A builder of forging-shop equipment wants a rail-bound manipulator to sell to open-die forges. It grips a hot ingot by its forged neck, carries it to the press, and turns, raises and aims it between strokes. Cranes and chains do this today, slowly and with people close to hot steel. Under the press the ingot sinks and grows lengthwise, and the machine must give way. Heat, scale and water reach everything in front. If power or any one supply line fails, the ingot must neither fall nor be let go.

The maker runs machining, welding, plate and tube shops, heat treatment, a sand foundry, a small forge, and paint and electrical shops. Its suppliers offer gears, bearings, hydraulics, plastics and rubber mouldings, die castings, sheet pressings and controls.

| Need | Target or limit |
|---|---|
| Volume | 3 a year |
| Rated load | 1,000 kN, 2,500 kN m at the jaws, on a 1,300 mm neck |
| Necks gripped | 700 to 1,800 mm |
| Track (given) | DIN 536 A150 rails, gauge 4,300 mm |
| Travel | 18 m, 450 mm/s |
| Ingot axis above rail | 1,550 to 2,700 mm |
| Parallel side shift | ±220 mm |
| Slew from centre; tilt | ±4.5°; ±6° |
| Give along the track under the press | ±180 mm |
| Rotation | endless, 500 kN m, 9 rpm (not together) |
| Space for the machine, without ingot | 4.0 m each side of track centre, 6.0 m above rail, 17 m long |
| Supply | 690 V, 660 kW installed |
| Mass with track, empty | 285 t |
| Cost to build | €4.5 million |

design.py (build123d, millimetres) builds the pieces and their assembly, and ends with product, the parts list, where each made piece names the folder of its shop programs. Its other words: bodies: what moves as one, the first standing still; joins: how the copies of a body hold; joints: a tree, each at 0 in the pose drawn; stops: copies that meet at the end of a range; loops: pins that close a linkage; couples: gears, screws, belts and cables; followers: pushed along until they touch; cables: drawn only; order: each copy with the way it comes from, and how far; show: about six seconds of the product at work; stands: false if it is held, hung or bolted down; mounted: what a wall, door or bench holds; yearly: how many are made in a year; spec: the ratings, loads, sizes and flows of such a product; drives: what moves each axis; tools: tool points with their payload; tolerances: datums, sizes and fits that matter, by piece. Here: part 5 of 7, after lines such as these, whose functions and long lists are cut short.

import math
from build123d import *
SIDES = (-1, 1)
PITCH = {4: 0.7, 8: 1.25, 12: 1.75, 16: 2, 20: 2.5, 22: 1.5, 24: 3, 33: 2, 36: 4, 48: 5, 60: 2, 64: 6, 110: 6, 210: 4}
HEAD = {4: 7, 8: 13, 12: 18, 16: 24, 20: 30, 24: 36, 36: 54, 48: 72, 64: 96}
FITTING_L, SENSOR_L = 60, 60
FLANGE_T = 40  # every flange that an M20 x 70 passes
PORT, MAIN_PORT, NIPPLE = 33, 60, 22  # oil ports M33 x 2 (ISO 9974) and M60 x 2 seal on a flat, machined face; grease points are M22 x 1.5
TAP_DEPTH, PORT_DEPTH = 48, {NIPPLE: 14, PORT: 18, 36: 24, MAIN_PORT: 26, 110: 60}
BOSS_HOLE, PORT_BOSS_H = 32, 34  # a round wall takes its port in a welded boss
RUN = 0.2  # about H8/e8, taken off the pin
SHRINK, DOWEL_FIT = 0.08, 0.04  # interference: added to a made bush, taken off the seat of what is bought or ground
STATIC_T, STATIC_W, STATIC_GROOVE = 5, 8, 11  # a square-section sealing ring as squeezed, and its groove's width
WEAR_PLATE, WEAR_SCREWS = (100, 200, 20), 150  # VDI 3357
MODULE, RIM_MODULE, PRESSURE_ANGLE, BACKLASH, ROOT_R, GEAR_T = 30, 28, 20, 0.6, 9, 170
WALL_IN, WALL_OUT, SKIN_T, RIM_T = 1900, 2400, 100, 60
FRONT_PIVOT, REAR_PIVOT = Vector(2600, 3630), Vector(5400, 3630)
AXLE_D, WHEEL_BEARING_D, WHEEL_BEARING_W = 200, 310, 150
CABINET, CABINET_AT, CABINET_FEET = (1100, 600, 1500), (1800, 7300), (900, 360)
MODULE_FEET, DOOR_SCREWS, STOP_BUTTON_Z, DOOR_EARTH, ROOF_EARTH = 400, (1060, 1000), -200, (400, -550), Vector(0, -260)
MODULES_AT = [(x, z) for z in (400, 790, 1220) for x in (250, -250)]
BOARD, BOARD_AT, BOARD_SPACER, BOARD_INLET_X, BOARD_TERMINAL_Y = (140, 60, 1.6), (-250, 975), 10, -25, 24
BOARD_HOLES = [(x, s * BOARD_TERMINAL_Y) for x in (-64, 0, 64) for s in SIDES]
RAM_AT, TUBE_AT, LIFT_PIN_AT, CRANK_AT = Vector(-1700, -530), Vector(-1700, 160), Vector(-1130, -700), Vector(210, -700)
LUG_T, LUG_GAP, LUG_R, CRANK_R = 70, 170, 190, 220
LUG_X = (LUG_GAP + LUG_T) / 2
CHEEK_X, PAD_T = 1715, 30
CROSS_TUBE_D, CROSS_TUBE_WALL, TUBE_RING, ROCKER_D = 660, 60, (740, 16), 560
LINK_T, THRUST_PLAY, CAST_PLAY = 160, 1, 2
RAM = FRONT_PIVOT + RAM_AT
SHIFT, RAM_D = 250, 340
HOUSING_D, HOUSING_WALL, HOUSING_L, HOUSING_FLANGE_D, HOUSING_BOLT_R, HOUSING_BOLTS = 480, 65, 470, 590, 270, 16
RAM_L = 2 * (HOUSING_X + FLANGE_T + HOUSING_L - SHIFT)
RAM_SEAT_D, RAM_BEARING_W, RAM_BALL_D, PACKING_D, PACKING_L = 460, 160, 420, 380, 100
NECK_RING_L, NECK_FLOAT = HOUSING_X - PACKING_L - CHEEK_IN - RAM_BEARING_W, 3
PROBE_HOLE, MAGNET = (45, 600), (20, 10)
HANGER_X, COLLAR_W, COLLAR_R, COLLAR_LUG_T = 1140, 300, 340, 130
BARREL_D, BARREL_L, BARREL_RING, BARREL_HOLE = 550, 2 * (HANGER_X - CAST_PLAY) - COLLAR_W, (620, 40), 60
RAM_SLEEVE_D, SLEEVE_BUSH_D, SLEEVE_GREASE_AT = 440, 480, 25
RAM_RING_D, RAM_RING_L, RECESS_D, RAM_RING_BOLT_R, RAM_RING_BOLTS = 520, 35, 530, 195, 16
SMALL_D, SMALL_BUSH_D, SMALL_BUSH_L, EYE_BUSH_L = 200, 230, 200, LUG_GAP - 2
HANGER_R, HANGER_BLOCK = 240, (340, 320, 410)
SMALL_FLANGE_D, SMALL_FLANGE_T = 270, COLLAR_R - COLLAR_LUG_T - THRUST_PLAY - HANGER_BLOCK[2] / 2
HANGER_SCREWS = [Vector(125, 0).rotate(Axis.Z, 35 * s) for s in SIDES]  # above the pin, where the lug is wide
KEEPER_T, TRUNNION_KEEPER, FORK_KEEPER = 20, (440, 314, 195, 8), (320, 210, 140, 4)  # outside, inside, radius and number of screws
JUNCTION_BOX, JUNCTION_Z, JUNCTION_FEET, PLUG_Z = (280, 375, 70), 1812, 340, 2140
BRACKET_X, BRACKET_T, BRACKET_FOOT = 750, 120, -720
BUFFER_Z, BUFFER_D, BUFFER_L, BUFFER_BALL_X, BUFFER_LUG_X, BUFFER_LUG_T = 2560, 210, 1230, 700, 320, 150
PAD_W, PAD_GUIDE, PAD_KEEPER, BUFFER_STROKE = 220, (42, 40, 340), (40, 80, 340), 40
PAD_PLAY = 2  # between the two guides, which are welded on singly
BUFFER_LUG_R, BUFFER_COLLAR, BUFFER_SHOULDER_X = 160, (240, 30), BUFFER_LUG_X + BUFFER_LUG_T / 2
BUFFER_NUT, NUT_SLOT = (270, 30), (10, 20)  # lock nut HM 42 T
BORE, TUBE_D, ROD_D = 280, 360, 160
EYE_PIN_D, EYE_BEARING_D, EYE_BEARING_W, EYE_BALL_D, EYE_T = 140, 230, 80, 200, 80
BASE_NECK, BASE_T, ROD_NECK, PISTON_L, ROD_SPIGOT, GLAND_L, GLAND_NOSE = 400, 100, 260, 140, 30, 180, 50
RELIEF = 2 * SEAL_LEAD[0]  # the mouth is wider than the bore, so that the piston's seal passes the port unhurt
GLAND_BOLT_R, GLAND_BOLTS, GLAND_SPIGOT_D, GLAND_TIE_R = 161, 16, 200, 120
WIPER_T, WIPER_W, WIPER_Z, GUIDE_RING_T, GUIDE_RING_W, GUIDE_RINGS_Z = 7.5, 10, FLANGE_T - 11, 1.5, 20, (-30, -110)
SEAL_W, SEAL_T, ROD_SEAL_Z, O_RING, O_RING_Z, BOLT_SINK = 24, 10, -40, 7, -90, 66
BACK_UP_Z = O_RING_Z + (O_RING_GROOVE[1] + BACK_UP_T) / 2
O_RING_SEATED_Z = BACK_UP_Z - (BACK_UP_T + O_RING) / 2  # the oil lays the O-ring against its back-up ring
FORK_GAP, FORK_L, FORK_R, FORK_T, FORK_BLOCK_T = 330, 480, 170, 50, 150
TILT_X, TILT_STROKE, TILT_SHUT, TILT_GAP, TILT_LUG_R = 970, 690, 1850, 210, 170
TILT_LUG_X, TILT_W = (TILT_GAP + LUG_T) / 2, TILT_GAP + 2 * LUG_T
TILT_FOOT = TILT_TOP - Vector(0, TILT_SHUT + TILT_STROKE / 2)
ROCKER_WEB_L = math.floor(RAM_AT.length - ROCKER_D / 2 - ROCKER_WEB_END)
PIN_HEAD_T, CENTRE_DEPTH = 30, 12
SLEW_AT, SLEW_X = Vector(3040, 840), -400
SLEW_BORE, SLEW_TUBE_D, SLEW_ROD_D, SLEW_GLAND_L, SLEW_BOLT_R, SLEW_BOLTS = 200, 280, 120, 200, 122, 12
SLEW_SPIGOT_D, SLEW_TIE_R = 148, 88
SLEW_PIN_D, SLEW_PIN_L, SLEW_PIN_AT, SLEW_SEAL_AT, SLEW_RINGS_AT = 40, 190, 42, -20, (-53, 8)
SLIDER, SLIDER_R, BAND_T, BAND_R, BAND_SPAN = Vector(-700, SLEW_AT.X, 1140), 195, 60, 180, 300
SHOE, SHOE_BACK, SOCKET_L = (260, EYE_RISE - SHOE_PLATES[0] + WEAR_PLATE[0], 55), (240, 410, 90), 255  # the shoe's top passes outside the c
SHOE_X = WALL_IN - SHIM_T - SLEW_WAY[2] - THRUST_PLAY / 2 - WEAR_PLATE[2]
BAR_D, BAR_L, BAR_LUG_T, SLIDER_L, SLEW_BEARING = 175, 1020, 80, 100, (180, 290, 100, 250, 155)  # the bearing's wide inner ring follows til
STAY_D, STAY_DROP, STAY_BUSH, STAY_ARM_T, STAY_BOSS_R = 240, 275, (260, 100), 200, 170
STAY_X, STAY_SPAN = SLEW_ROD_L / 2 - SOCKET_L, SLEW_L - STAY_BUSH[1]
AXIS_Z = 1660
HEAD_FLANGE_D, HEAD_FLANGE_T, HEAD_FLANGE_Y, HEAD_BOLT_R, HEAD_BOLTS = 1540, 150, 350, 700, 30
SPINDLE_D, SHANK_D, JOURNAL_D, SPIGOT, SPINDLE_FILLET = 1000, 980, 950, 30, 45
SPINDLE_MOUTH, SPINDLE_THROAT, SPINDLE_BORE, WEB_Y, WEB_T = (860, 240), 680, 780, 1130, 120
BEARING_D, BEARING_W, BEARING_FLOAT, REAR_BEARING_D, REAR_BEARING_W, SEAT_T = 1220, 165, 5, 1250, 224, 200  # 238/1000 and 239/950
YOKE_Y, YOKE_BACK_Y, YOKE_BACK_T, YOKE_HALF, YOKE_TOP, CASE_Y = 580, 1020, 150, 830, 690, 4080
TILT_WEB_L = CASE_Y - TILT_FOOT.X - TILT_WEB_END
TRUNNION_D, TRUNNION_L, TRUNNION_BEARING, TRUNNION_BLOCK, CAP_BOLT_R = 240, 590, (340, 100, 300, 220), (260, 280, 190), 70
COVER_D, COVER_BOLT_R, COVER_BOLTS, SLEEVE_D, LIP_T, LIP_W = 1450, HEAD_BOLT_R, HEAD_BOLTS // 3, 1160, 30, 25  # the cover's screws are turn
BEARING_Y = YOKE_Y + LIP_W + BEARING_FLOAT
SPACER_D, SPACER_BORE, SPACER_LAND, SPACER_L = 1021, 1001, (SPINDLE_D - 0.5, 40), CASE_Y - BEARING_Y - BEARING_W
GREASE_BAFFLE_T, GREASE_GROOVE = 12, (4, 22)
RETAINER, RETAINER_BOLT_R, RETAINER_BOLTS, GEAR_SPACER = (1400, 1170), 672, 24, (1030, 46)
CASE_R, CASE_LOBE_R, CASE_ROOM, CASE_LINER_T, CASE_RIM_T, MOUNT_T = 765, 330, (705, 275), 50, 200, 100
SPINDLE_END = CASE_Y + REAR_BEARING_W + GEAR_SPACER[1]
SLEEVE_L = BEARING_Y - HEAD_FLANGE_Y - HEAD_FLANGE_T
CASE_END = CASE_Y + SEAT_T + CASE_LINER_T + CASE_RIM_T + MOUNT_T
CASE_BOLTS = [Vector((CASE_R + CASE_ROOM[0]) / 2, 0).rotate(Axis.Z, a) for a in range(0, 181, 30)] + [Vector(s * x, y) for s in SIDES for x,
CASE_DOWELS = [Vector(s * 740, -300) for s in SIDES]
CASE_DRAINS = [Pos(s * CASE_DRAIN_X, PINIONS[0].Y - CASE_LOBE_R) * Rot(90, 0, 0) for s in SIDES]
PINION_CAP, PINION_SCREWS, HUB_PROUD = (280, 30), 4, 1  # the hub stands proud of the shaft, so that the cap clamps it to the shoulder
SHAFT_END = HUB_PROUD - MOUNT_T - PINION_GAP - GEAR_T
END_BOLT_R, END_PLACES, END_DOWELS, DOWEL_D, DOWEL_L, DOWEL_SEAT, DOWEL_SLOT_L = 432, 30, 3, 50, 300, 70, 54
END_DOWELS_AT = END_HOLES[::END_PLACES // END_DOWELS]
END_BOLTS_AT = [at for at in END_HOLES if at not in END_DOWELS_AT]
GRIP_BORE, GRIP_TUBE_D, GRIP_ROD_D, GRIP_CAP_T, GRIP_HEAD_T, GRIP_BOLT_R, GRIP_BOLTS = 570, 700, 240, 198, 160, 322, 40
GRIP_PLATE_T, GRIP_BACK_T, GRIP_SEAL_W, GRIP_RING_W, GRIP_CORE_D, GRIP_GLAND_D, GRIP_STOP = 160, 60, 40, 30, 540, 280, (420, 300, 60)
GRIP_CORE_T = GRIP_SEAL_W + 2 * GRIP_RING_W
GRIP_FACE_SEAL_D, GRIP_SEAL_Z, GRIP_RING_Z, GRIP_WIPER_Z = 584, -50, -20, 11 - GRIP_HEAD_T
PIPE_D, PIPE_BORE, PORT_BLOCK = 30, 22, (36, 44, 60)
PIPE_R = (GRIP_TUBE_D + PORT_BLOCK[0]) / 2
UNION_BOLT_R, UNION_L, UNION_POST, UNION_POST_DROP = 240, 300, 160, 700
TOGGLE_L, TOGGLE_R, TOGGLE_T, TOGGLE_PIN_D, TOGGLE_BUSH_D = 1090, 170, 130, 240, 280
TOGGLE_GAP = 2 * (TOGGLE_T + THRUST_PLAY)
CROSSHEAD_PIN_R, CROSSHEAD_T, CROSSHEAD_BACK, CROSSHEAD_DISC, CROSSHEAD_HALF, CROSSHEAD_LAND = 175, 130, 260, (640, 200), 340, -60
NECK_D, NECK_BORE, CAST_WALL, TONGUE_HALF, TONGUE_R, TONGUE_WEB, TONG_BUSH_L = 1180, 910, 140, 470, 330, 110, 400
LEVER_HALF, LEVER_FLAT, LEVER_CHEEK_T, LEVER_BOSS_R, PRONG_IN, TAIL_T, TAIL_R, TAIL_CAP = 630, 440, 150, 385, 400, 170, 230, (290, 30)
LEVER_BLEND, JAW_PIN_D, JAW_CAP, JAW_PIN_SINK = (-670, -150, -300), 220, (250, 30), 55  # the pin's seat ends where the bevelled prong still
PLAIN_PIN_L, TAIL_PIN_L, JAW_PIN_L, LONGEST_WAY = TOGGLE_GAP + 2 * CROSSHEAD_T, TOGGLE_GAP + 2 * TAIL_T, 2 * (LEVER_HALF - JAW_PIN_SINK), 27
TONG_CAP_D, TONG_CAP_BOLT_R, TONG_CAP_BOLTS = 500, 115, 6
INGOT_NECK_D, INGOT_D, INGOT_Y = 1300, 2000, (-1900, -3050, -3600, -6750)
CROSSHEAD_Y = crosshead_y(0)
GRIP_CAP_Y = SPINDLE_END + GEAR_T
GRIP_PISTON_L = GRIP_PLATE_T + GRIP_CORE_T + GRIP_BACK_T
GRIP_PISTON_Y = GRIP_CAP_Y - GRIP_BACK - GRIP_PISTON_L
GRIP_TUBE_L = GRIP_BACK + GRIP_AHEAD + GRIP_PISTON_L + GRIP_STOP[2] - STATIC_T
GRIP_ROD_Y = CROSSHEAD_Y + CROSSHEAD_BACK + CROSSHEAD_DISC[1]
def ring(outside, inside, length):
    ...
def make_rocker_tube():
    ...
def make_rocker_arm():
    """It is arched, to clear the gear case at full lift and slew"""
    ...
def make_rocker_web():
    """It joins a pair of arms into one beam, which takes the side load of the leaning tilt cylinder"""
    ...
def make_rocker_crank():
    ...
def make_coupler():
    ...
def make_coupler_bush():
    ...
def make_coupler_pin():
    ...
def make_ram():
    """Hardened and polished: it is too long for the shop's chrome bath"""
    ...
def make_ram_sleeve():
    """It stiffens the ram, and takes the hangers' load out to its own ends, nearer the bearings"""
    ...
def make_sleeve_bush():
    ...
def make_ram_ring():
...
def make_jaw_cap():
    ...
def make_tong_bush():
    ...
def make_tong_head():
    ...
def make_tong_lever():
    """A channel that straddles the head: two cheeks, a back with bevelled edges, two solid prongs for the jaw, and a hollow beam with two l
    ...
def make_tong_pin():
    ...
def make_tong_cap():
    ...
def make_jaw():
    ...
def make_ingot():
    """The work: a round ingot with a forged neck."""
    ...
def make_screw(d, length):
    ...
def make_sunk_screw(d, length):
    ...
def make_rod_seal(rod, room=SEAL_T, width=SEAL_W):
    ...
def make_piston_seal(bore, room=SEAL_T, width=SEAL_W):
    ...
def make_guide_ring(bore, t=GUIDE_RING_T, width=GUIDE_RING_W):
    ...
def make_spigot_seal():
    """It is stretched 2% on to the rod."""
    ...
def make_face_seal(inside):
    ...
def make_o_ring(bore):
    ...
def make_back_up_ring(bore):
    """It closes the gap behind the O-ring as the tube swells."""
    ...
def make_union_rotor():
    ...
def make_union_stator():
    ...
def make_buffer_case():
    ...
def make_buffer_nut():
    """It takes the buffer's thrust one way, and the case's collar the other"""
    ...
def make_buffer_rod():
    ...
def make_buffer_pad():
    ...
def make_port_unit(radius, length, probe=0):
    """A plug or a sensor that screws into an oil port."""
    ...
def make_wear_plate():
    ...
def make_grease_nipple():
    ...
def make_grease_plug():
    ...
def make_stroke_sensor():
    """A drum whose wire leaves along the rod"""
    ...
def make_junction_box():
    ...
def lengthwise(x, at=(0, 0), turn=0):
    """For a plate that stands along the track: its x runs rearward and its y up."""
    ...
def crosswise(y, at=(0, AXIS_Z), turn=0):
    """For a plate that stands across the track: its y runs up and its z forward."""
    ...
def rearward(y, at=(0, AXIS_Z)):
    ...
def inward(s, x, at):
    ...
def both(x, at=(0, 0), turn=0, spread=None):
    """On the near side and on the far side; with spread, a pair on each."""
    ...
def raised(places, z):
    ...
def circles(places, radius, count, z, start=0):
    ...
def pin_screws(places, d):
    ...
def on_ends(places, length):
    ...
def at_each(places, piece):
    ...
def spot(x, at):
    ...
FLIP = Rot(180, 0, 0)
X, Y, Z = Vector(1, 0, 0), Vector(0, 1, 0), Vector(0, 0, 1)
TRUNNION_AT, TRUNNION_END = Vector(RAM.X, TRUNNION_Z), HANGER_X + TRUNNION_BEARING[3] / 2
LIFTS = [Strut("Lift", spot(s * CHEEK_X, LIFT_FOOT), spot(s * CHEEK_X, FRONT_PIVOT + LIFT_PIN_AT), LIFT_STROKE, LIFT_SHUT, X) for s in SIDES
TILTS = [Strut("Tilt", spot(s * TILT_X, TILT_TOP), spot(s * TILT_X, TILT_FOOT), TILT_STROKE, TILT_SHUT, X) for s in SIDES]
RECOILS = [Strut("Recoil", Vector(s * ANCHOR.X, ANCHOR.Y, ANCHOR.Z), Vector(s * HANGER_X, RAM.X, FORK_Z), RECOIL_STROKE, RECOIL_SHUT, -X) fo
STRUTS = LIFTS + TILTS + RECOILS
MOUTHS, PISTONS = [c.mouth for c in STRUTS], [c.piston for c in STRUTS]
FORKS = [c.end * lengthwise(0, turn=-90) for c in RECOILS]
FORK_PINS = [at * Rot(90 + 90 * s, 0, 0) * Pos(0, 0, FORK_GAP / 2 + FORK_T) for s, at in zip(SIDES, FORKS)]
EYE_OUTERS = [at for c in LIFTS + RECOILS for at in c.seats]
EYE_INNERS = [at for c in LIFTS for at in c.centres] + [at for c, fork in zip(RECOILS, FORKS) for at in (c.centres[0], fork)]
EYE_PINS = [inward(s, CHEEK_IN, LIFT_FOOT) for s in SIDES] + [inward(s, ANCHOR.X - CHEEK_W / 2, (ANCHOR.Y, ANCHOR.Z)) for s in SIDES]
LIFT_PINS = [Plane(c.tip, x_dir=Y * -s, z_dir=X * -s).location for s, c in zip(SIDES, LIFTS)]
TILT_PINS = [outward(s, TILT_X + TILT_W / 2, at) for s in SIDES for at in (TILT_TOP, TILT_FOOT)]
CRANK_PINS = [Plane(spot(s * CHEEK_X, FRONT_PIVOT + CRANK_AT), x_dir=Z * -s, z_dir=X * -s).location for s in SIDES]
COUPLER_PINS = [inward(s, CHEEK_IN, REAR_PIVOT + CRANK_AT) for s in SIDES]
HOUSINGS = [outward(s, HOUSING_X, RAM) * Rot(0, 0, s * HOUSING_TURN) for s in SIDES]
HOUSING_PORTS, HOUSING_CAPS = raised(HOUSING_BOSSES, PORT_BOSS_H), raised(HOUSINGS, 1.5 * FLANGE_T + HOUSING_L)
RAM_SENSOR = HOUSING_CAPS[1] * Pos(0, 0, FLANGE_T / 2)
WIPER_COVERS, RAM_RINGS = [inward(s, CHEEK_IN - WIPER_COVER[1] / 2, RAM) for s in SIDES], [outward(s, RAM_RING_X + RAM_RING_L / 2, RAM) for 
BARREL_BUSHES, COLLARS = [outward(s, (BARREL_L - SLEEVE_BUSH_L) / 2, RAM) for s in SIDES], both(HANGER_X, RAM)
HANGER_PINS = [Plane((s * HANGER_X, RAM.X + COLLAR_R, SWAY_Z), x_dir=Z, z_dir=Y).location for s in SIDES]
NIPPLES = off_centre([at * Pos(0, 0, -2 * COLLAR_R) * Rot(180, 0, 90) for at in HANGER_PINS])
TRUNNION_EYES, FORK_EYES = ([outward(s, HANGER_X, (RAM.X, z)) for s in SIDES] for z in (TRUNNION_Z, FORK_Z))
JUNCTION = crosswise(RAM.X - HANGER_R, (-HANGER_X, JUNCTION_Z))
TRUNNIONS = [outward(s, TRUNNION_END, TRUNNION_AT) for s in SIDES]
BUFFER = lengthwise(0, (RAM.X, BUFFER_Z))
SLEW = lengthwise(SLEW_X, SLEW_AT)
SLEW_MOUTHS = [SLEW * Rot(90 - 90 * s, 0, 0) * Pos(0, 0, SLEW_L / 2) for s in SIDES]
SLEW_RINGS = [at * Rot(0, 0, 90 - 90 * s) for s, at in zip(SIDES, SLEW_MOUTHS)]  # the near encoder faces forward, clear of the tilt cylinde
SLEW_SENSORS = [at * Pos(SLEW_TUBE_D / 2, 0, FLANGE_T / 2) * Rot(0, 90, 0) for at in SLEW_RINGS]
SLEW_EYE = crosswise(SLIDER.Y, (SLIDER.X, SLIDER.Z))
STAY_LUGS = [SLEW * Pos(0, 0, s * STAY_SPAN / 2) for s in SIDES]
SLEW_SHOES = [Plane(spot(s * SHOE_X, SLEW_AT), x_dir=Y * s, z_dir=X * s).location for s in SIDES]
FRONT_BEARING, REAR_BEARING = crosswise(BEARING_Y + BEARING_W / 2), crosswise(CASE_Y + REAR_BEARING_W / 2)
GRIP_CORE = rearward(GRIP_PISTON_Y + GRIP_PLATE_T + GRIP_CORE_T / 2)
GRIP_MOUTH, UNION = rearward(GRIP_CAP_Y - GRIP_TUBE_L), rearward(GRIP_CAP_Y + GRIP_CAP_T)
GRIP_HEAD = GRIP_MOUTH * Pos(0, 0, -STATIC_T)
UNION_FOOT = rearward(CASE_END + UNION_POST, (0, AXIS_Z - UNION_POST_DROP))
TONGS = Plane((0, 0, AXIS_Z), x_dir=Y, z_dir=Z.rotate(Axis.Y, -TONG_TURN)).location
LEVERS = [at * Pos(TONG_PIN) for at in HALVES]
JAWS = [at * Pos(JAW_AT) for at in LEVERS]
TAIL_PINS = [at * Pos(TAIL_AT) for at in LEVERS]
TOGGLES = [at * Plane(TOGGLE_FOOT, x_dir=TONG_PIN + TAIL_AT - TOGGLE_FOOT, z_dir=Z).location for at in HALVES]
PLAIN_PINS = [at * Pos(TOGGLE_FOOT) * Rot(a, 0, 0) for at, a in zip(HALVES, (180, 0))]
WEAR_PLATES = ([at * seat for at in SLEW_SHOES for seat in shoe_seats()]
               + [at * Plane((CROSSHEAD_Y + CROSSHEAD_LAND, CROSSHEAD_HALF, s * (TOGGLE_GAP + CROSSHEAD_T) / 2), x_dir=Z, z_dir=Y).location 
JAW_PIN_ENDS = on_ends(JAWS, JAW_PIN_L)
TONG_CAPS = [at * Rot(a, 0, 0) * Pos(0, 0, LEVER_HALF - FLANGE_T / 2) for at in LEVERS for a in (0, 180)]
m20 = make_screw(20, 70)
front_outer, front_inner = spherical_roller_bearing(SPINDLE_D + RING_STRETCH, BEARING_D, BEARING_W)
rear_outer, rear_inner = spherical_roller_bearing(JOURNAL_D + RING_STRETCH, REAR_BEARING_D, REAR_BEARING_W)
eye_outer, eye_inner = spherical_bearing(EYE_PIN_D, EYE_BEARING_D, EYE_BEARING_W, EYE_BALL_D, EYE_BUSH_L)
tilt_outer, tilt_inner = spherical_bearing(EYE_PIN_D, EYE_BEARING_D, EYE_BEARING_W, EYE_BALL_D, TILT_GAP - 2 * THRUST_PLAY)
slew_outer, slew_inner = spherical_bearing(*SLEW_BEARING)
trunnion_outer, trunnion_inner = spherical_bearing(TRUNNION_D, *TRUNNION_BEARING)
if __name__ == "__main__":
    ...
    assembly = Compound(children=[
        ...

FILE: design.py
        *at_each(raised(HOUSINGS, -PACKING_L - NECK_RING_L / 2), make_neck_ring()),  # Neck ring
        *at_each(raised(HOUSINGS, -PACKING_L / 2), make_rod_seal(RAM_D - RUN, (PACKING_D - RAM_D) / 2, PACKING_L)),  # Ram packing
        *at_each(raised(HOUSINGS, -PACKING_L / 2), make_stuffing_box()),  # Stuffing box
        *at_each(raised(HOUSINGS, FLANGE_T / 2), make_housing_flange()),  # Housing flange
        *at_each(raised(HOUSINGS, FLANGE_T + HOUSING_L / 2), make_housing_tube()),  # Housing tube
        HOUSING_CAPS[0] * make_housing_cap(),  # Housing cap-1
        HOUSING_CAPS[1] * make_sensor_cap(),  # Sensor cap-1
        *at_each(circles(HOUSINGS, HOUSING_BOLT_R, HOUSING_BOLTS, FLANGE_T, 180 / HOUSING_BOLTS), make_screw(20, 65)),  # Housing screw
        lengthwise(0, REAR_PIVOT) * make_rocker_tube(),  # Rocker tube-1
        *at_each(both(TILT_X, REAR_PIVOT, spread=TILT_LUG_X), make_rocker_arm()),  # Rocker arm
        *at_each([Plane(spot(s * TILT_X, REAR_PIVOT), x_dir=spot(0, RAM_AT), z_dir=X).location * Pos((ROCKER_D + ROCKER_WEB_L) / 2, 0) * Rot(90, 0, 0) for s in SIDES], make_rocker_web()),  # Rocker web
        *at_each(both(CHEEK_X, REAR_PIVOT, spread=LUG_X), make_rocker_crank()),  # Rocker crank
        *at_each(both(CHEEK_X, FRONT_PIVOT + CRANK_AT), make_coupler()),  # Coupler
        *at_each([inward(s, CHEEK_X, at + CRANK_AT) for s in SIDES for at in (FRONT_PIVOT, REAR_PIVOT)], make_coupler_bush()),  # Coupler bush
        *at_each(COUPLER_PINS, make_coupler_pin()),  # Coupler pin
        *at_each(pin_screws(COUPLER_PINS, AXLE_D), m20),  # Coupler screw
        *at_each(CRANK_PINS, make_crank_pin()),  # Crank pin
        *at_each([at * Pos(0, 20 - CRANK_R, LUG_X) * Rot(90, 0, 0) for at in CRANK_PINS], make_screw(20, 140)),  # Crank screw

        lengthwise(0, RAM) * make_ram(),  # Ram-1
        lengthwise(0, RAM) * make_ram_sleeve(),  # Ram sleeve-1
        *at_each(BARREL_BUSHES + COLLARS, make_sleeve_bush()),  # Sleeve bush
        *at_each(RAM_RINGS, make_ram_ring()),  # Ram ring
        *at_each(circles(RAM_RINGS, RAM_RING_BOLT_R, RAM_RING_BOLTS, RAM_RING_L / 2), make_sunk_screw(16, 60)),  # Ram ring screw
        lengthwise((RAM_L - MAGNET[1]) / 2, RAM) * ring(PROBE_HOLE[0] + DOWEL_FIT, *MAGNET),  # Ram magnet-1
        crosswise(RAM.X, (0, RAM.Y)) * make_dowel(DOWEL_D, RAM_SLEEVE_D - 10),  # Ram dowel-1
        lengthwise(0, RAM) * make_barrel(),  # Barrel-1
        *at_each(both((BARREL_L - BARREL_RING[1]) / 2, RAM), make_barrel_ring()),  # Barrel ring
        crosswise(RAM.X - BARREL_D / 2, (0, RAM.Y)) * make_barrel_boss(),  # Barrel boss-1
        *at_each(both(BRACKET_X + BRACKET_T / 2, RAM), make_barrel_bracket()),  # Barrel bracket
        *at_each([Pos(PAD_GUIDE[0] / 2 - BRACKET_X, RAM.X + s * (PAD_W + PAD_PLAY + PAD_GUIDE[1]) / 2, BUFFER_Z) for s in SIDES], make_pad_guide()),  # Pad guide
        *at_each([Pos(PAD_GUIDE[0] + PAD_KEEPER[0] / 2 - BRACKET_X, RAM.X + s * (PAD_W + PAD_PLAY) / 2, BUFFER_Z) for s in SIDES], make_pad_keeper()),  # Pad keeper
        BUFFER * make_buffer_case(),  # Buffer case-1
        BUFFER * Pos(0, 0, BUFFER_SHOULDER_X + BUFFER_NUT[1] / 2) * make_buffer_nut(),  # Buffer nut-1
        *at_each([Pos(s * BUFFER_LUG_X, RAM.X, BUFFER_Z + BUFFER_D / 2 + 60) for s in SIDES], make_screw(20, 60)),  # Buffer screw
        BUFFER * make_buffer_rod(),  # Buffer rod-1
        BUFFER * Pos(0, 0, -BUFFER_BALL_X) * make_buffer_pad(),  # Buffer pad-1
        *at_each(COLLARS, make_collar()),  # Collar
        *at_each(raised(HANGER_PINS, -COLLAR_R), make_hanger_block()),  # Hanger block
        *at_each(both(HANGER_X, TRUNNION_AT), make_hanger_link()),  # Hanger link
        *at_each([at * Pos(0, 0, s * (LINK_T + TRUNNION_BEARING[1]) / 4) for at in TRUNNION_EYES for s in SIDES], make_trunnion_ring()),  # Trunnion ring
        *at_each([at * Pos(0, 0, s * (LINK_T + EYE_BEARING_W) / 4) for at in FORK_EYES for s in SIDES], make_fork_ring()),  # Fork ring
        *at_each(raised(TRUNNION_EYES, (LINK_T + KEEPER_T) / 2), make_trunnion_keeper()),  # Trunnion keeper
        *at_each(raised(FORK_EYES, (LINK_T + KEEPER_T) / 2), make_fork_keeper()),  # Fork keeper
        *at_each([at for eyes in zip(TRUNNION_EYES, FORK_EYES) for at_eye, (_, _, r, n) in zip(eyes, (TRUNNION_KEEPER, FORK_KEEPER)) for at in circles([at_eye], r, n, LINK_T / 2 + KEEPER_T, 180 / n)], make_screw(16, 45)),  # Keeper screw
        *at_each(raised(on_ends([at * FLIP for at in raised(HANGER_PINS, -COLLAR_R)], HANGER_BLOCK[2]), SMALL_FLANGE_T - SMALL_BUSH_L / 2), make_small_bush()),  # Small bush
        *at_each(HANGER_PINS, make_hanger_pin()),  # Hanger pin
        *at_each([at * Pos(screw + Z * PIN_HEAD_T) for at in HANGER_PINS for screw in HANGER_SCREWS], m20),  # Hanger screw
        *at_each(NIPPLES, make_grease_nipple()),  # Grease nipple
        *at_each([crosswise(RAM.X - HANGER_R, (s * HANGER_X, PLUG_Z)) for s in SIDES], make_grease_plug()),  # Grease plug
        JUNCTION * make_junction_box(),  # Junction box-1
        *at_each(circles([JUNCTION], JUNCTION_FEET / 2, 2, 8, 90), make_screw(8, 20)),  # Junction screw

        *at_each([c.frame * lengthwise(0) for c in STRUTS], make_base_eye()),  # Base eye
        *at_each([c.tube * Pos(0, 0, -BASE_T / 2) for c in STRUTS], make_cylinder_base()),  # Cylinder base
        *at_each([c.tube for c in LIFTS], make_lift_tube()),  # Lift tube
        *at_each([c.tube for c in TILTS], make_tilt_tube()),  # Tilt tube
        *at_each([c.tube for c in RECOILS], make_recoil_tube()),  # Recoil tube
        *at_each([c.piston * Pos(0, 0, -ROD_SPIGOT) * FLIP for c in LIFTS], make_lift_rod()),  # Lift rod
        *at_each([c.piston * Pos(0, 0, -ROD_SPIGOT) * FLIP for c in TILTS], make_tilt_rod()),  # Tilt rod
        *at_each([c.piston * Pos(0, 0, -ROD_SPIGOT) * FLIP for c in RECOILS], make_recoil_rod()),  # Recoil rod
        *at_each([c.end * Pos(0, 0, -FORK_L) for c in RECOILS], make_recoil_tie()),  # Recoil tie
        *at_each(PISTONS, make_piston()),  # Piston

        *at_each(raised(PISTONS, -PISTON_L / 2), make_piston_seal(BORE)),  # Piston seal
        *at_each([at * Pos(0, 0, z) for at in PISTONS for z in GUIDE_RINGS_Z], make_guide_ring(BORE)),  # Guide ring
        *at_each([at * Pos(0, 0, BOLT_SINK - PISTON_L) * FLIP for at in PISTONS], make_screw(64, 140)),  # Piston bolt
        *at_each(raised(PISTONS, -ROD_SPIGOT / 2), make_spigot_seal()),  # Spigot seal
        *at_each(MOUTHS, make_gland()),  # Gland
        *at_each(raised(MOUTHS, ROD_SEAL_Z), make_rod_seal(ROD_D)),  # Rod seal
        *at_each(raised(MOUTHS, WIPER_Z), make_rod_seal(ROD_D, WIPER_T, WIPER_W)),  # Rod wiper
        *at_each(raised(MOUTHS, O_RING_SEATED_Z), make_o_ring(BORE + RELIEF)),  # Gland O-ring
        *at_each(raised(MOUTHS, BACK_UP_Z), make_back_up_ring(BORE + RELIEF)),  # Back-up ring
        *at_each(raised([c.ring for c in STRUTS], FLANGE_T / 2), make_gland_ring()),  # Gland ring
        *at_each(circles(MOUTHS, GLAND_TIE_R, 4, FLANGE_T, 45), make_screw(12, 60)),  # Gland tie screw
        *at_each(circles(MOUTHS, GLAND_BOLT_R, GLAND_BOLTS, FLANGE_T, 180 / GLAND_BOLTS), m20),  # Gland screw
        *at_each([c.sensor for c in STRUTS] + SLEW_SENSORS, make_stroke_sensor()),  # Stroke sensor
        *at_each([c.tag for c in STRUTS], make_wire_tag()),  # Wire tag
        RAM_SENSOR * make_port_unit(30, SENSOR_L, PROBE_HOLE[1] + 10),  # Ram sensor-1
        *at_each([c.end * lengthwise(0, turn=180) for c in LIFTS + TILTS], make_rod_eye()),  # Rod eye
        *at_each([at * Pos(0, 0, s * (FORK_GAP + FORK_T) / 2) for at in FORKS for s in SIDES], make_fork_plate()),  # Fork plate
        *at_each([c.end * Pos(0, 0, FORK_BLOCK_T / 2 - FORK_L) for c in RECOILS], make_fork_block()),  # Fork block
        *at_each([at * Pos(0, 0, s * (FORK_GAP + EYE_BUSH_L) / 4) for at in FORKS for s in SIDES], make_fork_spacer()),  # Fork spacer
        *at_each(FORK_PINS, make_fork_pin()),  # Fork pin
        *at_each(pin_screws(FORK_PINS, EYE_PIN_D), m20),  # Fork screw
        *at_each(EYE_OUTERS, eye_outer),  # Eye bearing outer
        *at_each(EYE_INNERS, eye_inner),  # Eye bearing inner
        *at_each(EYE_PINS, make_eye_pin()),  # Eye pin
        *at_each(pin_screws(EYE_PINS, EYE_PIN_D), m20),  # Eye screw
        *at_each(LIFT_PINS, make_lift_pin()),  # Lift pin
        *at_each([at * Pos(0, 20 - LUG_R, LUG_X) * Rot(90, 0, 0) for at in LIFT_PINS], make_screw(20, 140)),  # Lift screw
        *at_each([at for c in TILTS for at in c.seats], tilt_outer),  # Tilt bearing outer
        *at_each([at for c in TILTS for at in c.centres], tilt_inner),  # Tilt bearing inner
        *at_each(TILT_PINS, make_tilt_pin()),  # Tilt pin
        *at_each(pin_screws(TILT_PINS, EYE_PIN_D), m20),  # Tilt screw

        SLEW * make_slew_tube(),  # Slew tube-1
        lengthwise(0, SLEW_AT) * make_slew_rod(),  # Slew rod-1
        SLEW * make_slew_piston(),  # Slew piston-1
        SLEW * Pos(0, 0, SLEW_PIN_AT) * Rot(0, 90, 0) * make_dowel(SLEW_PIN_D, SLEW_PIN_L),  # Piston pin-1
        SLEW * Pos(0, 0, SLEW_SEAL_AT) * make_piston_seal(SLEW_BORE),  # Slew piston seal-1
        *at_each([SLEW * Pos(0, 0, z) for z in SLEW_RINGS_AT], make_guide_ring(SLEW_BORE)),  # Slew guide ring
        *at_each(SLEW_MOUTHS, make_slew_gland()),  # Slew gland
        *at_each(raised(SLEW_MOUTHS, ROD_SEAL_Z), make_rod_seal(SLEW_ROD_D)),  # Slew rod seal
        *at_each(raised(SLEW_MOUTHS, WIPER_Z), make_rod_seal(SLEW_ROD_D, WIPER_T, WIPER_W)),  # Slew wiper
        *at_each(raised(SLEW_MOUTHS, O_RING_SEATED_Z), make_o_ring(SLEW_BORE + RELIEF)),  # Slew O-ring
        *at_each(raised(SLEW_MOUTHS, BACK_UP_Z), make_back_up_ring(SLEW_BORE + RELIEF)),  # Slew back-up ring
        *at_each(raised(SLEW_RINGS, FLANGE_T / 2), make_slew_gland_ring()),  # Slew gland ring
        *at_each(circles(SLEW_MOUTHS, SLEW_TIE_R, 4, FLANGE_T, 45), make_screw(12, 60)),  # Slew tie screw
        *at_each(circles(SLEW_MOUTHS, SLEW_BOLT_R, SLEW_BOLTS, FLANGE_T, 180 / SLEW_BOLTS), m20),  # Slew screw
        *at_each(SLEW_SHOES, make_slew_shoe()),  # Slew shoe
        *at_each(raised(SLEW_SHOES, -SHOE[2]), make_shoe_back()),  # Shoe back
        *at_each(raised(SLEW_SHOES, -SHOE[2]), make_screw(64, 180)),  # Shoe bolt
        *at_each(raised(SLEW_SHOES, -SHOE[2] - SHOE_BACK[2] - SOCKET_L / 2), make_slew_socket()),  # Slew socket
        *at_each(raised(SLEW_SHOES, STAY_X - STAY_ARM_T / 2 - SHOE_X), make_stay_arm()),  # Stay arm
        lengthwise(0, SLEW_AT) * Pos(0, -STAY_DROP) * make_stay_bar(),  # Stay bar-1
        *at_each([rearward(SLEW_AT.X, (s * (STAY_X - STAY_ARM_T / 2), SLEW_AT.Y - STAY_DROP)) for s in SIDES], make_dowel(DOWEL_D, DOWEL_L)),  # Stay dowel
        *at_each(STAY_LUGS, make_stay_lug()),  # Stay lug
        *at_each([at * Pos(0, -STAY_DROP) for at in STAY_LUGS], ring(STAY_BUSH[0], STAY_D, STAY_BUSH[1])),  # Stay bush
        *at_each(WEAR_PLATES, make_wear_plate()),  # Wear plate
        *at_each(circles(WEAR_PLATES, WEAR_SCREWS / 2, 2, WEAR_PLATE[2] - 13, 90), make_screw(12, 25)),  # Wear plate screw
        *at_each([lengthwise(SLIDER.X + s * BAND_SPAN / 2, SLEW_AT) for s in SIDES], make_slew_band()),  # Slew band
        SLEW * make_slew_collar(),  # Slew collar-1
        SLEW_EYE * make_slew_eye(),  # Slew eye-1
        SLEW_EYE * slew_outer,  # Slew bearing outer-1
        SLEW_EYE * slew_inner,  # Slew bearing inner-1
        SLEW_EYE * ring(SLEW_BEARING[0] + DOWEL_FIT, BAR_D, SLIDER_L),  # Slider bush-1
        SLEW_EYE * make_slider_bar(),  # Slider bar-1
        *at_each([SLEW_EYE * Pos(0, 0, s * (BAR_L - BAR_LUG_T) / 2) for s in SIDES], make_bar_lug()),  # Bar lug

        crosswise(YOKE_Y + SEAT_T / 2) * make_yoke(),  # Yoke-1
        crosswise(YOKE_BACK_Y + YOKE_BACK_T / 2) * make_yoke_back(),  # Yoke back-1
        crosswise((YOKE_Y + SEAT_T + CASE_Y) / 2) * make_peel_tube(),  # Peel tube-1
        *at_each(both(YOKE_HALF + TRUNNION_BLOCK[2] / 2, TRUNNION_AT), make_trunnion_block()),  # Trunnion block
        *at_each(TRUNNIONS, make_trunnion()),  # Trunnion
        *at_each(both(HANGER_X, TRUNNION_AT), trunnion_outer),  # Trunnion bearing outer
        *at_each(both(HANGER_X, TRUNNION_AT), trunnion_inner),  # Trunnion bearing inner
        *at_each(TRUNNIONS, make_trunnion_cap()),  # Trunnion cap
        *at_each(circles(TRUNNIONS, CAP_BOLT_R, 2, FLANGE_T), m20),  # Trunnion screw
        *at_each(both(BUFFER_LUG_X, (RAM.X, BUFFER_Z)), make_buffer_lug()),  # Buffer lug
        crosswise(CASE_Y + SEAT_T / 2) * make_case_wall(),  # Case wall-1
        crosswise(CASE_Y + SEAT_T + CASE_LINER_T / 2) * make_case_liner(),  # Case liner-1
        crosswise(CASE_END - MOUNT_T - CASE_RIM_T / 2) * make_case_rim(),  # Case rim-1
        *at_each([crosswise(CASE_END - MOUNT_T - CASE_RIM_T / 2) * at for at in CASE_DRAINS], make_port_unit(20, 8)),  # Drain plug
        crosswise(CASE_Y - GREASE_BAFFLE_T) * make_grease_baffle(),  # Grease baffle-1
        crosswise(CASE_END - MOUNT_T / 2) * make_case_cover(),  # Case cover-1
        *at_each([rearward(CASE_END, (at.X, AXIS_Z + at.Y)) for at in CASE_BOLTS], make_screw(24, 140)),  # Case bolt
        *at_each([rearward(CASE_END - DOWEL_L / 2, (at.X, AXIS_Z + at.Y)) for at in CASE_DOWELS], make_dowel(DOWEL_D, DOWEL_L)),  # Case dowel
        UNION_FOOT * make_union_post(),  # Union post-1
        *at_each(both(TILT_X, TILT_FOOT, spread=TILT_LUG_X), make_tilt_lug()),  # Tilt lug
        *at_each([crosswise(CASE_Y - TILT_WEB_L / 2, (s * TILT_X, TILT_FOOT.Y)) for s in SIDES], make_tilt_web()),  # Tilt web
        FRONT_BEARING * front_outer,  # Front bearing outer-1
        FRONT_BEARING * front_inner,  # Front bearing inner-1
        REAR_BEARING * rear_outer,  # Rear bearing outer-1
        REAR_BEARING * rear_inner,  # Rear bearing inner-1
        crosswise(CASE_Y + (SEAT_T + REAR_BEARING_W) / 2) * make_bearing_shim(),  # Bearing shim-1
        crosswise(CASE_Y + REAR_BEARING_W + FLANGE_T / 2) * make_bearing_retainer(),  # Bearing retainer-1
        *at_each(circles([crosswise(CASE_Y)], RETAINER_BOLT_R, RETAINER_BOLTS, 0), make_screw(20, 260)),  # Retainer screw
        crosswise(YOKE_Y - FLANGE_T / 2) * make_bearing_cover(),  # Bearing cover-1
        *at_each(circles([crosswise(YOKE_Y)], COVER_BOLT_R, COVER_BOLTS, FLANGE_T), m20),  # Bearing cover screw
        crosswise(YOKE_Y + LIP_W / 2) * ring(BEARING_D, SLEEVE_D, LIP_W),  # Front lip seal-1
        crosswise(CASE_END - LIP_T / 2) * ring(JOURNAL_D + 2 * LIP_T, JOURNAL_D, LIP_T),  # Rear lip seal-1

        crosswise(HEAD_FLANGE_Y) * make_spindle(),  # Spindle-1
        crosswise(BEARING_Y - SLEEVE_L / 2) * make_seal_sleeve(),  # Seal sleeve-1
        crosswise(CASE_Y - SPACER_L / 2) * make_bearing_spacer(),  # Bearing spacer-1
        rearward(SPINDLE_END - GEAR_SPACER[1] / 2) * make_gear_spacer(),  # Gear spacer-1
        rearward(SPINDLE_END + GEAR_T / 2) * make_gear_rim(),  # Gear rim-1
        *at_each([rearward(SPINDLE_END + DOWEL_L / 2 - DOWEL_SEAT) * Pos(at) for at in END_DOWELS_AT], make_dowel(DOWEL_D, DOWEL_L)),  # Rim dowel
        *at_each([UNION * Pos(at) for at in END_BOLTS_AT], make_screw(36, 440)),  # End bolt
        rearward(WEB_Y + WEB_T / 2) * make_guide_bush(),  # Guide bush-1
        rearward(GRIP_CAP_Y + GRIP_CAP_T / 2) * make_grip_cap(),  # Grip cap-1
        rearward(GRIP_CAP_Y) * make_grip_tube(),  # Grip tube-1
        GRIP_MOUTH * Pos(PIPE_R, 0, PORT_BLOCK[2] / 2) * make_port_block(),  # Port block-1
        GRIP_MOUTH * Pos(PIPE_R, 0, (PORT_BLOCK[2] + GRIP_TUBE_L) / 2) * make_transfer_pipe(),  # Transfer pipe-1
        GRIP_MOUTH * Pos(0, 0, -STATIC_T / 2) * make_grip_shim(),  # Grip shim-1
        GRIP_MOUTH * Pos(0, 0, -STATIC_T / 2) * make_face_seal(GRIP_FACE_SEAL_D),  # Grip face seal-1
        GRIP_HEAD * Pos(0, 0, -GRIP_HEAD_T / 2) * make_grip_head(),  # Grip head-1
        GRIP_HEAD * Pos(0, 0, GRIP_STOP[2] / 2) * make_grip_stop(),  # Grip stop-1
        *at_each(circles([GRIP_HEAD * FLIP], GRIP_BOLT_R, GRIP_BOLTS, GRIP_HEAD_T, 180 / GRIP_BOLTS), make_screw(24, GRIP_HEAD_T + 40)),  # Grip head screw
        GRIP_HEAD * make_grip_gland(),  # Grip gland-1
        GRIP_HEAD * Pos(0, 0, GRIP_SEAL_Z) * make_rod_seal(GRIP_ROD_D),  # Grip rod seal-1
        GRIP_HEAD * Pos(0, 0, GRIP_WIPER_Z) * make_rod_seal(GRIP_ROD_D, WIPER_T, WIPER_W),  # Grip wiper-1
        GRIP_HEAD * Pos(0, 0, GRIP_RING_Z) * make_piston_seal(GRIP_GLAND_D, STATIC_T, STATIC_W),  # Grip gland seal-1
        rearward(GRIP_PISTON_Y + GRIP_PLATE_T / 2) * make_grip_piston_plate(),  # Grip piston plate-1
        rearward(GRIP_PISTON_Y + GRIP_PISTON_L - GRIP_BACK_T / 2) * make_grip_piston_back(),  # Grip piston back-1
        GRIP_CORE * make_grip_piston_core(),  # Grip piston core-1
        GRIP_CORE * make_piston_seal(GRIP_BORE, (GRIP_BORE - GRIP_CORE_D) / 2, GRIP_SEAL_W),  # Grip piston seal-1
        *at_each([GRIP_CORE * Pos(0, 0, s * (GRIP_SEAL_W + GRIP_RING_W) / 2) for s in SIDES], make_guide_ring(GRIP_BORE, (GRIP_BORE - GRIP_CORE_D) / 2, GRIP_RING_W)),  # Grip guide ring
        GRIP_CORE * make_rod_seal(64, SEAL_T, GRIP_CORE_T),  # Grip bolt seal-1
        rearward((GRIP_PISTON_Y + GRIP_ROD_Y) / 2) * make_grip_rod(),  # Grip rod-1
        rearward(GRIP_PISTON_Y + GRIP_PISTON_L) * make_screw(64, 420),  # Grip piston bolt-1
        crosswise(CROSSHEAD_Y + CROSSHEAD_BACK) * make_screw(64, 300),  # Crosshead bolt-1
        UNION * make_union_rotor(),  # Union rotor-1
        UNION * make_union_stator(),  # Union stator-1
        *at_each(circles([UNION], UNION_BOLT_R, 4, FLANGE_T, 45) + raised([UNION_FOOT], FLANGE_T), m20),  # Union screw

        rearward(GRIP_ROD_Y - CROSSHEAD_DISC[1] / 2) * make_crosshead_disc(),  # Crosshead disc-1
        *at_each([TONGS * Pos(CROSSHEAD_Y, 0, s * (TOGGLE_GAP + CROSSHEAD_T) / 2) for s in SIDES], make_crosshead_cheek()),  # Crosshead cheek
        *at_each(PLAIN_PINS, make_plain_pin()),  # Plain pin
        *at_each(JAWS, make_jaw_pin()),  # Jaw pin
        *at_each(raised(JAW_PIN_ENDS, JAW_CAP[1] / 2), make_jaw_cap()),  # Jaw cap
        *at_each(circles(JAW_PIN_ENDS, CAP_BOLT_R, 2, JAW_CAP[1], 90), m20),  # Jaw pin screw
        *at_each([at * Pos(0, 0, s * TOGGLE_T / 2) for at in TOGGLES for s in SIDES], make_toggle_link()),  # Toggle link
        *at_each([at * Pos(x, 0) for at in TOGGLES for x in (0, TOGGLE_L)], make_toggle_bush()),  # Toggle bush
        *at_each(TAIL_PINS, make_tail_pin()),  # Tail pin
        *at_each(raised(on_ends(TAIL_PINS, TAIL_PIN_L), TAIL_CAP[1] / 2), make_tail_cap()),  # Tail cap
        *at_each(circles(on_ends(TAIL_PINS, TAIL_PIN_L), CAP_BOLT_R, 2, TAIL_CAP[1], 90), m20),  # Tail screw
        TONGS * make_tong_head(),  # Tong head-1
        *at_each(circles([crosswise(HEAD_FLANGE_Y)], HEAD_BOLT_R, HEAD_BOLTS, HEAD_FLANGE_T), make_screw(64, 240)),  # Head bolt
        *at_each(LEVERS, make_tong_lever()),  # Tong lever
        *at_each(LEVERS, make_tong_pin()),  # Tong pin
        *at_each([at * Pos(0, 0, s * (LEVER_HALF - LEVER_CHEEK_T - THRUST_PLAY - TONG_BUSH_L / 2)) for at in LEVERS for s in SIDES], make_tong_bush()),  # Tong bush
        *at_each(TONG_CAPS, make_tong_cap()),  # Tong cap
        *at_each(circles(TONG_CAPS, TONG_CAP_BOLT_R, TONG_CAP_BOLTS, FLANGE_T / 2), m20),  # Tong cap screw
        *at_each(JAWS, make_jaw()),  # Jaw
        crosswise(INGOT_Y[0]) * make_ingot(),  # Ingot-1
    ])


# ---- The product: pieces

GREEN, GREY, BRIGHT = "#3c9a46 paint", "#c4c2bc paint", "steel"
S355, S235, CR_MO, BRONZE, CAST = "structural steel S355", "mild steel S235", "alloy steel 42CrMo4", "phosphor bronze", "cast steel"
NAMES = ("near", "far")


def made(material, finish, names):
    return {name: {"folder": name.lower().replace(" ", "_"), "material": material, "finish": finish} for name in names.split(", ")}


def bought(names, what, kilograms, finish=BRIGHT, material="steel", **more):
    return {name: {"bought": what, "grams": round(1000 * kilograms, 1), "finish": finish, "material": material, **more} for name in names.split(", ")}


def thread(d, start, end, male=True):
    return {"male": male, "d": d, "pitch": PITCH[d], "from": list(start), "to": list(end)}


def stud(d, length):
    return [thread(d, (0, 0, 0), (0, 0, -length))]


def screws(names, d, length, finish=BRIGHT):
    size = f"ISO4762 M{d}x{length}"
    if d <= 20:
        return {name: {"bought": size, "finish": finish} for name in names.split(", ")}
    kilograms, shank = 7.85e-6 * math.pi / 4 * (d * d * length + HEAD[d] ** 2 * d * 0.85), max(length - 2 * d - 12, 0)
    return bought(names, f"socket cap screw ISO 4762 M{d} x {length}, 10.9", kilograms, finish, threads=[thread(d, (0, 0, -shank), (0, 0, -length))])


def bearings(kind, what, outer, inner):
    return {**bought(f"{kind} bearing outer", what, outer), **bought(f"{kind} bearing inner", what, inner)}


def seals(name, what, kilograms):
    return bought(name, what, kilograms, "black rubber", "rubber FKM")


GEAR_MOTOR = "hydraulic gear motor 250/125 cm3, planetary gearbox 90:1 with splined shaft, spring-applied brake, absolute encoder"
ROTARY_UNION = "two-way rotary union DN32 35 MPa with face seals, absolute encoder, stroke sensor and pilot check valve"
BUFFER_UNIT = "double-acting ring-spring buffer 400 kN with collar, threaded case and 84 mm ball in a pad of high-tensile bronze"
RAM_BEARING = "self-aligning, self-lubricating bronze bearing 340 x 460 x 160"
PORT_STUD = stud(PORT, PORT_DEPTH[PORT])
SHAFT_THREADS = [thread(20, *[at.position + Z * (SHAFT_END + z) for z in (0, TAP_DEPTH)], False) for at in PolarLocations(CAP_BOLT_R, PINION_SCREWS)]
MODULE_THREADS = [thread(8, (x + s * MODULE_FEET / 2, 20 - CABINET[1] / 2, z), (x + s * MODULE_FEET / 2, 4 - CABINET[1] / 2, z), False) for x, z in MODULES_AT for s in SIDES]
BOARD_THREADS = [thread(4, *[(BOARD_AT[0] + x, y - CABINET[1] / 2, BOARD_AT[1] + z) for y in (20, 8)], False) for x, z in BOARD_HOLES]
DOOR_THREADS = [thread(8, *[(at.position.X, CABINET[1] / 2 - y, CABINET[2] / 2 + at.position.Y) for y in (0, 20)], False) for at in GridLocations(*DOOR_SCREWS, 2, 2)]

PIECES = {
    **made(S355, GREEN, "Inner skin, Lower skin, Upper skin, Rear rim, Corner rim, Top rim, Sloping rim, Nose rim, Sill, Seam rib, Nose floor, Recess rib, Wall post, Door rib, "
           "Front boss, Rear boss, Door boss, Front cover, Rear cover, Step, Step end, Anchor arm, Anchor lug, Cross beam, Lift lug, Bulkhead, Portal, Floor, Deck, Deck rib, Girder, "
           "House side, House end, Roof, Drive bracket, Drive foot, Bogie side, Bogie top, Bogie slope, Bogie front, Bogie tie, Bogie ear, Wheel cover, "
           "Inner cheek, Cheek core, Outer cheek, Cheek pad, Cross tube, Tube ring, Wiper cover, Housing flange, Housing tube, Housing cap, Sensor cap, Rocker tube, Rocker arm, Rocker web, Rocker crank, Coupler, "
           "Barrel, Barrel ring, Barrel boss, Barrel bracket, Pad guide, Pad keeper, Hanger block, Hanger link, Trunnion keeper, Fork keeper, "
           "Base eye, Cylinder base, Lift tube, Tilt tube, Recoil tube, Recoil tie, Gland ring, Wire tag, Rod eye, Fork plate, Fork block, "
           "Slew tube, Slew gland ring, Slew shoe, Shoe back, Slew socket, Slew band, Slew collar, Slew eye, Stay arm, Stay lug, Bar lug, Yoke, Yoke back, Peel tube, Trunnion block, Trunnion cap, Buffer lug, "
           "Case wall, Case liner, Case rim, Case cover, Union post, Tilt lug, Tilt web, Bearing cover"),
    **made(S235, GREEN, "Hose tray, Counterweight, Tank side, Tank front, Tank back, Tank lid, Manhole cover, Mast side, Mast cap, Boom, Boom stay, Boom plate"),
    **made(S235, BRIGHT, "Tank baffle, Slew shim, Drive shim, Grease baffle"),
    **made(S235, "yellow paint", "Railing, Railing foot, Knee rail"),
    **made(S355, "yellow paint", "Buffer stop"),
    **made(S355, GREY, "Tong cap, Tail cap, Jaw cap, Toggle link, Crosshead disc, Crosshead cheek"),
    **made(S355, BRIGHT, "Manifold, Accumulator block, Slew way, Slew guide, Axle spacer, Fork spacer, Trunnion ring, Fork ring, Ram sleeve, Ram ring, Pinion cap, Stuffing box, Seal sleeve, Bearing spacer, Gear spacer, "
           "Bearing shim, Bearing retainer, Grip cap, Grip tube, Grip head, Grip shim, Grip stop, Port block, Transfer pipe, Grip piston plate, Grip piston core, Grip piston back, Piston"),
    **made(CR_MO, BRIGHT, "Wheel, Slew piston, Jaw pin, Front pivot pin, Rear pivot pin, Coupler pin, Coupler bush, Eye pin, Lift pin, Crank pin, Tilt pin, Trunnion, Plain pin, Tail pin, Toggle bush, Tong pin"),
    **made(CR_MO, GREEN, "Axle, Bogie pin, Hanger pin, Fork pin"),
    **made(CR_MO, "polished steel", "Ram, Slew rod, Slider bar, Stay bar, Grip rod"),
    **made(S355, "chrome", "Lift rod, Tilt rod, Recoil rod"),
    **made(BRONZE, "bronze", "Bogie bush, Front bush, Main bush, Front washer, Rear washer, Sleeve bush, Small bush, Tong bush, Gland, Slew gland, Neck ring, Guide bush, Grip gland"),
    **made(CAST, GREEN, "Collar"),
    **made(CR_MO, GREY, "Spindle, Tong head, Tong lever, Jaw"),
    **made("aluminium 5052-H32", "aluminium", "Large sign, Narrow sign, Small sign, Upright sign"),
    **made("FR4", "green plastic", "Sensor board"),
    **bought("Board spacer", "spacer sleeve 4.3 x 8 x 10", 0.0005, "white plastic", "PA6"),
    **bought("Ingot", "forging ingot, 100 t", 100000, "#ffb81c paint", prop=True),

    **bought("Rail", "crane rail DIN 536 A150, welded to length", 4500),
    **bought("Track buffer", "cellular polyurethane crane buffer 250 x 375 with stud M24", 16, "black rubber", "TPU", threads=stud(24, 36)),
    **bought("Wear plate", "self-lubricating bronze wear plate VDI 3357 100 x 200 x 20", 3, "bronze", "bronze"),
    **bearings("Wheel", "sealed double-row cylindrical roller bearing SL04 5040, 200 x 310 x 150", 21, 26),
    **bought("Rack", "rack, module 30, 170 wide, 42CrMo4 with hardened flanks, teeth thinned by 3, 232 teeth in four butted lengths", 3740),
    **bought("Pinion", "spur gear, module 30, 17 teeth, 170 wide, case-hardened and ground, with splined bore DIN 5480 N 220 x 8 x 26", 222),
    **bought("Turning pinion", "spur gear, module 28, 17 teeth, 170 wide, case-hardened and ground, with splined bore DIN 5480 N 220 x 8 x 26", 187),
    **bought("Gear rim", "spur gear rim, module 28, 44 teeth, 170 wide, case-hardened and ground", 900),
    **bearings("Front", "spherical roller bearing 238/1000, 1000 x 1220 x 165, C3, with grease groove W33", 170, 240),
    **bearings("Rear", "spherical roller bearing 239/950, 950 x 1250 x 224, C3, with grease groove W33", 310, 445),
    **bought("Ram bearing outer", RAM_BEARING, 42),
    **bought("Ram bearing inner", RAM_BEARING, 52, "bronze", "bronze"),
    **bearings("Eye", "spherical plain bearing GE 140 FO, 140 x 230 x 130, with two spacer sleeves", 6, 14),
    **bearings("Tilt", "spherical plain bearing GE 140 FO, 140 x 230 x 130, with two long spacer sleeves", 6, 15),
    **bearings("Slew", "maintenance-free spherical plain bearing GE 180 FW, 180 x 290 x 155", 15, 21),
    **bought("Slider bush", "self-lubricating wrapped bronze bush ISO 3547 175 x 180 x 100", 1.2, "bronze", "bronze"),
    **bought("Stay bush", "self-lubricating bronze bush 240 x 260 x 100", 7, "bronze", "bronze"),
    **bearings("Trunnion", "maintenance-free spherical plain bearing GE 240 UK, 240 x 340 x 140, with two spacer sleeves", 16, 32),
    **bought("Piston pin", "hardened dowel pin ISO 8735 40 x 190", 1.8),
    **bought("Rim dowel, Case dowel, Stay dowel", "hardened dowel pin ISO 8735 50 x 300", 4.5),
    **bought("Ram dowel", "hardened dowel pin ISO 8735 50 x 430", 6.5),
    **bought("Drive dowel", "hardened dowel pin ISO 8735 40 x 120", 1.1),
    **bought("Gear motor", GEAR_MOTOR, 720, GREEN),
    **bought("Motor shaft", GEAR_MOTOR, 230, threads=SHAFT_THREADS),
    **bought("Union rotor", ROTARY_UNION, 180),
    **bought("Union stator", ROTARY_UNION, 80),
    **bought("Buffer case", BUFFER_UNIT, 220, GREEN, threads=[thread(BUFFER_D, (0, 0, BUFFER_SHOULDER_X - 10), (0, 0, BUFFER_L / 2 - 25))]),
    **bought("Buffer nut", "lock nut HM 42 T, Tr 210 x 4", 4.8, GREEN, threads=[thread(BUFFER_D, *[(0, 0, s * BUFFER_NUT[1] / 2) for s in SIDES], False)]),
    **bought("Buffer rod", BUFFER_UNIT, 110),
    **bought("Buffer pad", BUFFER_UNIT, 13, "bronze", "bronze"),
    **bought("Pump set", "axial piston pump 180 cm3 with pressure cut-off, relief and check valve, and motor IEC 315 L 690 V 160 kW", 1350, "#2d5a9a paint"),
    **bought("Accumulator", "bladder accumulator 32 L 40 MPa with safety and dump valve", 95, "#b02a22 paint", threads=stud(MAIN_PORT, PORT_DEPTH[MAIN_PORT])),
    **bought("Springing accumulator", "bladder accumulator 50 L 40 MPa on a block with safety valve, shut-off valve 24 V 1 A and pressure transducer", 190, "#b02a22 paint"),
    **bought("Servo valve", "servo-proportional valve ISO 4401-08 600 L/min 24 V 2 A with load-holding, reducing and port relief valves", 32, "#2d5a9a paint"),
    **bought("Return filter", "tank-top return filter 10 um with breather, level and temperature switch", 90, GREEN),
    **bought("Oil cooler", "oil-air cooler 200 kW with bypass valve and fan 690 V 15 kW", 620, GREEN),
    **bought("Port boss", "weld-on port boss M33 x 2", 0.5, GREEN, threads=[thread(PORT, (0, 0, PORT_BOSS_H), (0, 0, PORT_BOSS_H - PORT_DEPTH[PORT] - 4), False)]),
    **bought("Hose fitting", "hose fitting M33 x 2 DN25 with face seal", 0.6, "zinc steel", threads=PORT_STUD),
    **bought("Burst valve", "hose-burst valve M33 x 2 DN25, shuts at 350 L/min", 0.7, "zinc steel", threads=PORT_STUD),
    **bought("Port plug, Drain plug", "screw plug M33 x 2 with face seal", 0.2, "zinc steel", threads=PORT_STUD),
    **bought("Pressure transducer", "pressure transducer 40 MPa, 24 V, 4 to 20 mA, M33 x 2", 0.7, "zinc steel", threads=PORT_STUD),
    **bought("Suction cock, Drain cock", "weld-in ball valve DN80 with hose tail", 9, "zinc steel"),
    **bought("Main fitting", "hose fitting M60 x 2 DN50 with face seal", 1.2, "zinc steel", threads=stud(MAIN_PORT, PORT_DEPTH[MAIN_PORT])),
    **bought("Gallery plug", "screw plug M110 x 6 with sealing edge", 5.8, "zinc steel", threads=stud(110, PORT_DEPTH[110])),
    **bought("Grease pump", "grease pump 24 V 60 W with 20 L reservoir", 70, GREEN),
    **bought("Grease plug", "button-head grease plug M36", 0.9, GREEN, threads=stud(36, 24)),
    **bought("Grease nipple", "grease line elbow M36", 0.4, "zinc steel", threads=stud(36, 24)),
    **bought("Grease point", "button-head grease nipple DIN 3404 M22 x 1.5", 0.09, "zinc steel", threads=stud(NIPPLE, PORT_DEPTH[NIPPLE])),
    **bought("Grease distributor", "progressive grease distributor with stud M20", 5, GREEN, threads=stud(20, 24)),
    **bought("Stroke sensor", "draw-wire encoder 1,250 mm, 24 V, SSI, with stud M20", 0.9, "zinc steel", threads=stud(20, 24)),
    **bought("Ram sensor", "magnetostrictive stroke sensor 500 mm, 24 V, SSI, 35 MPa, M33 x 2", 1.3, "zinc steel", threads=PORT_STUD),
    **bought("Ram magnet", "position magnet 20 x 45 x 10 in a steel cup", 0.08),
    **bought("Ladder", "access ladder with handrails, 600 wide", 38, "yellow paint"),
    **bought("Lamp", "LED warning lamp 24 V 10 W", 1.2, "#8a3a1c plastic", "PC", threads=stud(64, RIM_T)),
    **bought("Junction box", "junction box IP66 with remote I/O 24 V", 6, GREY),
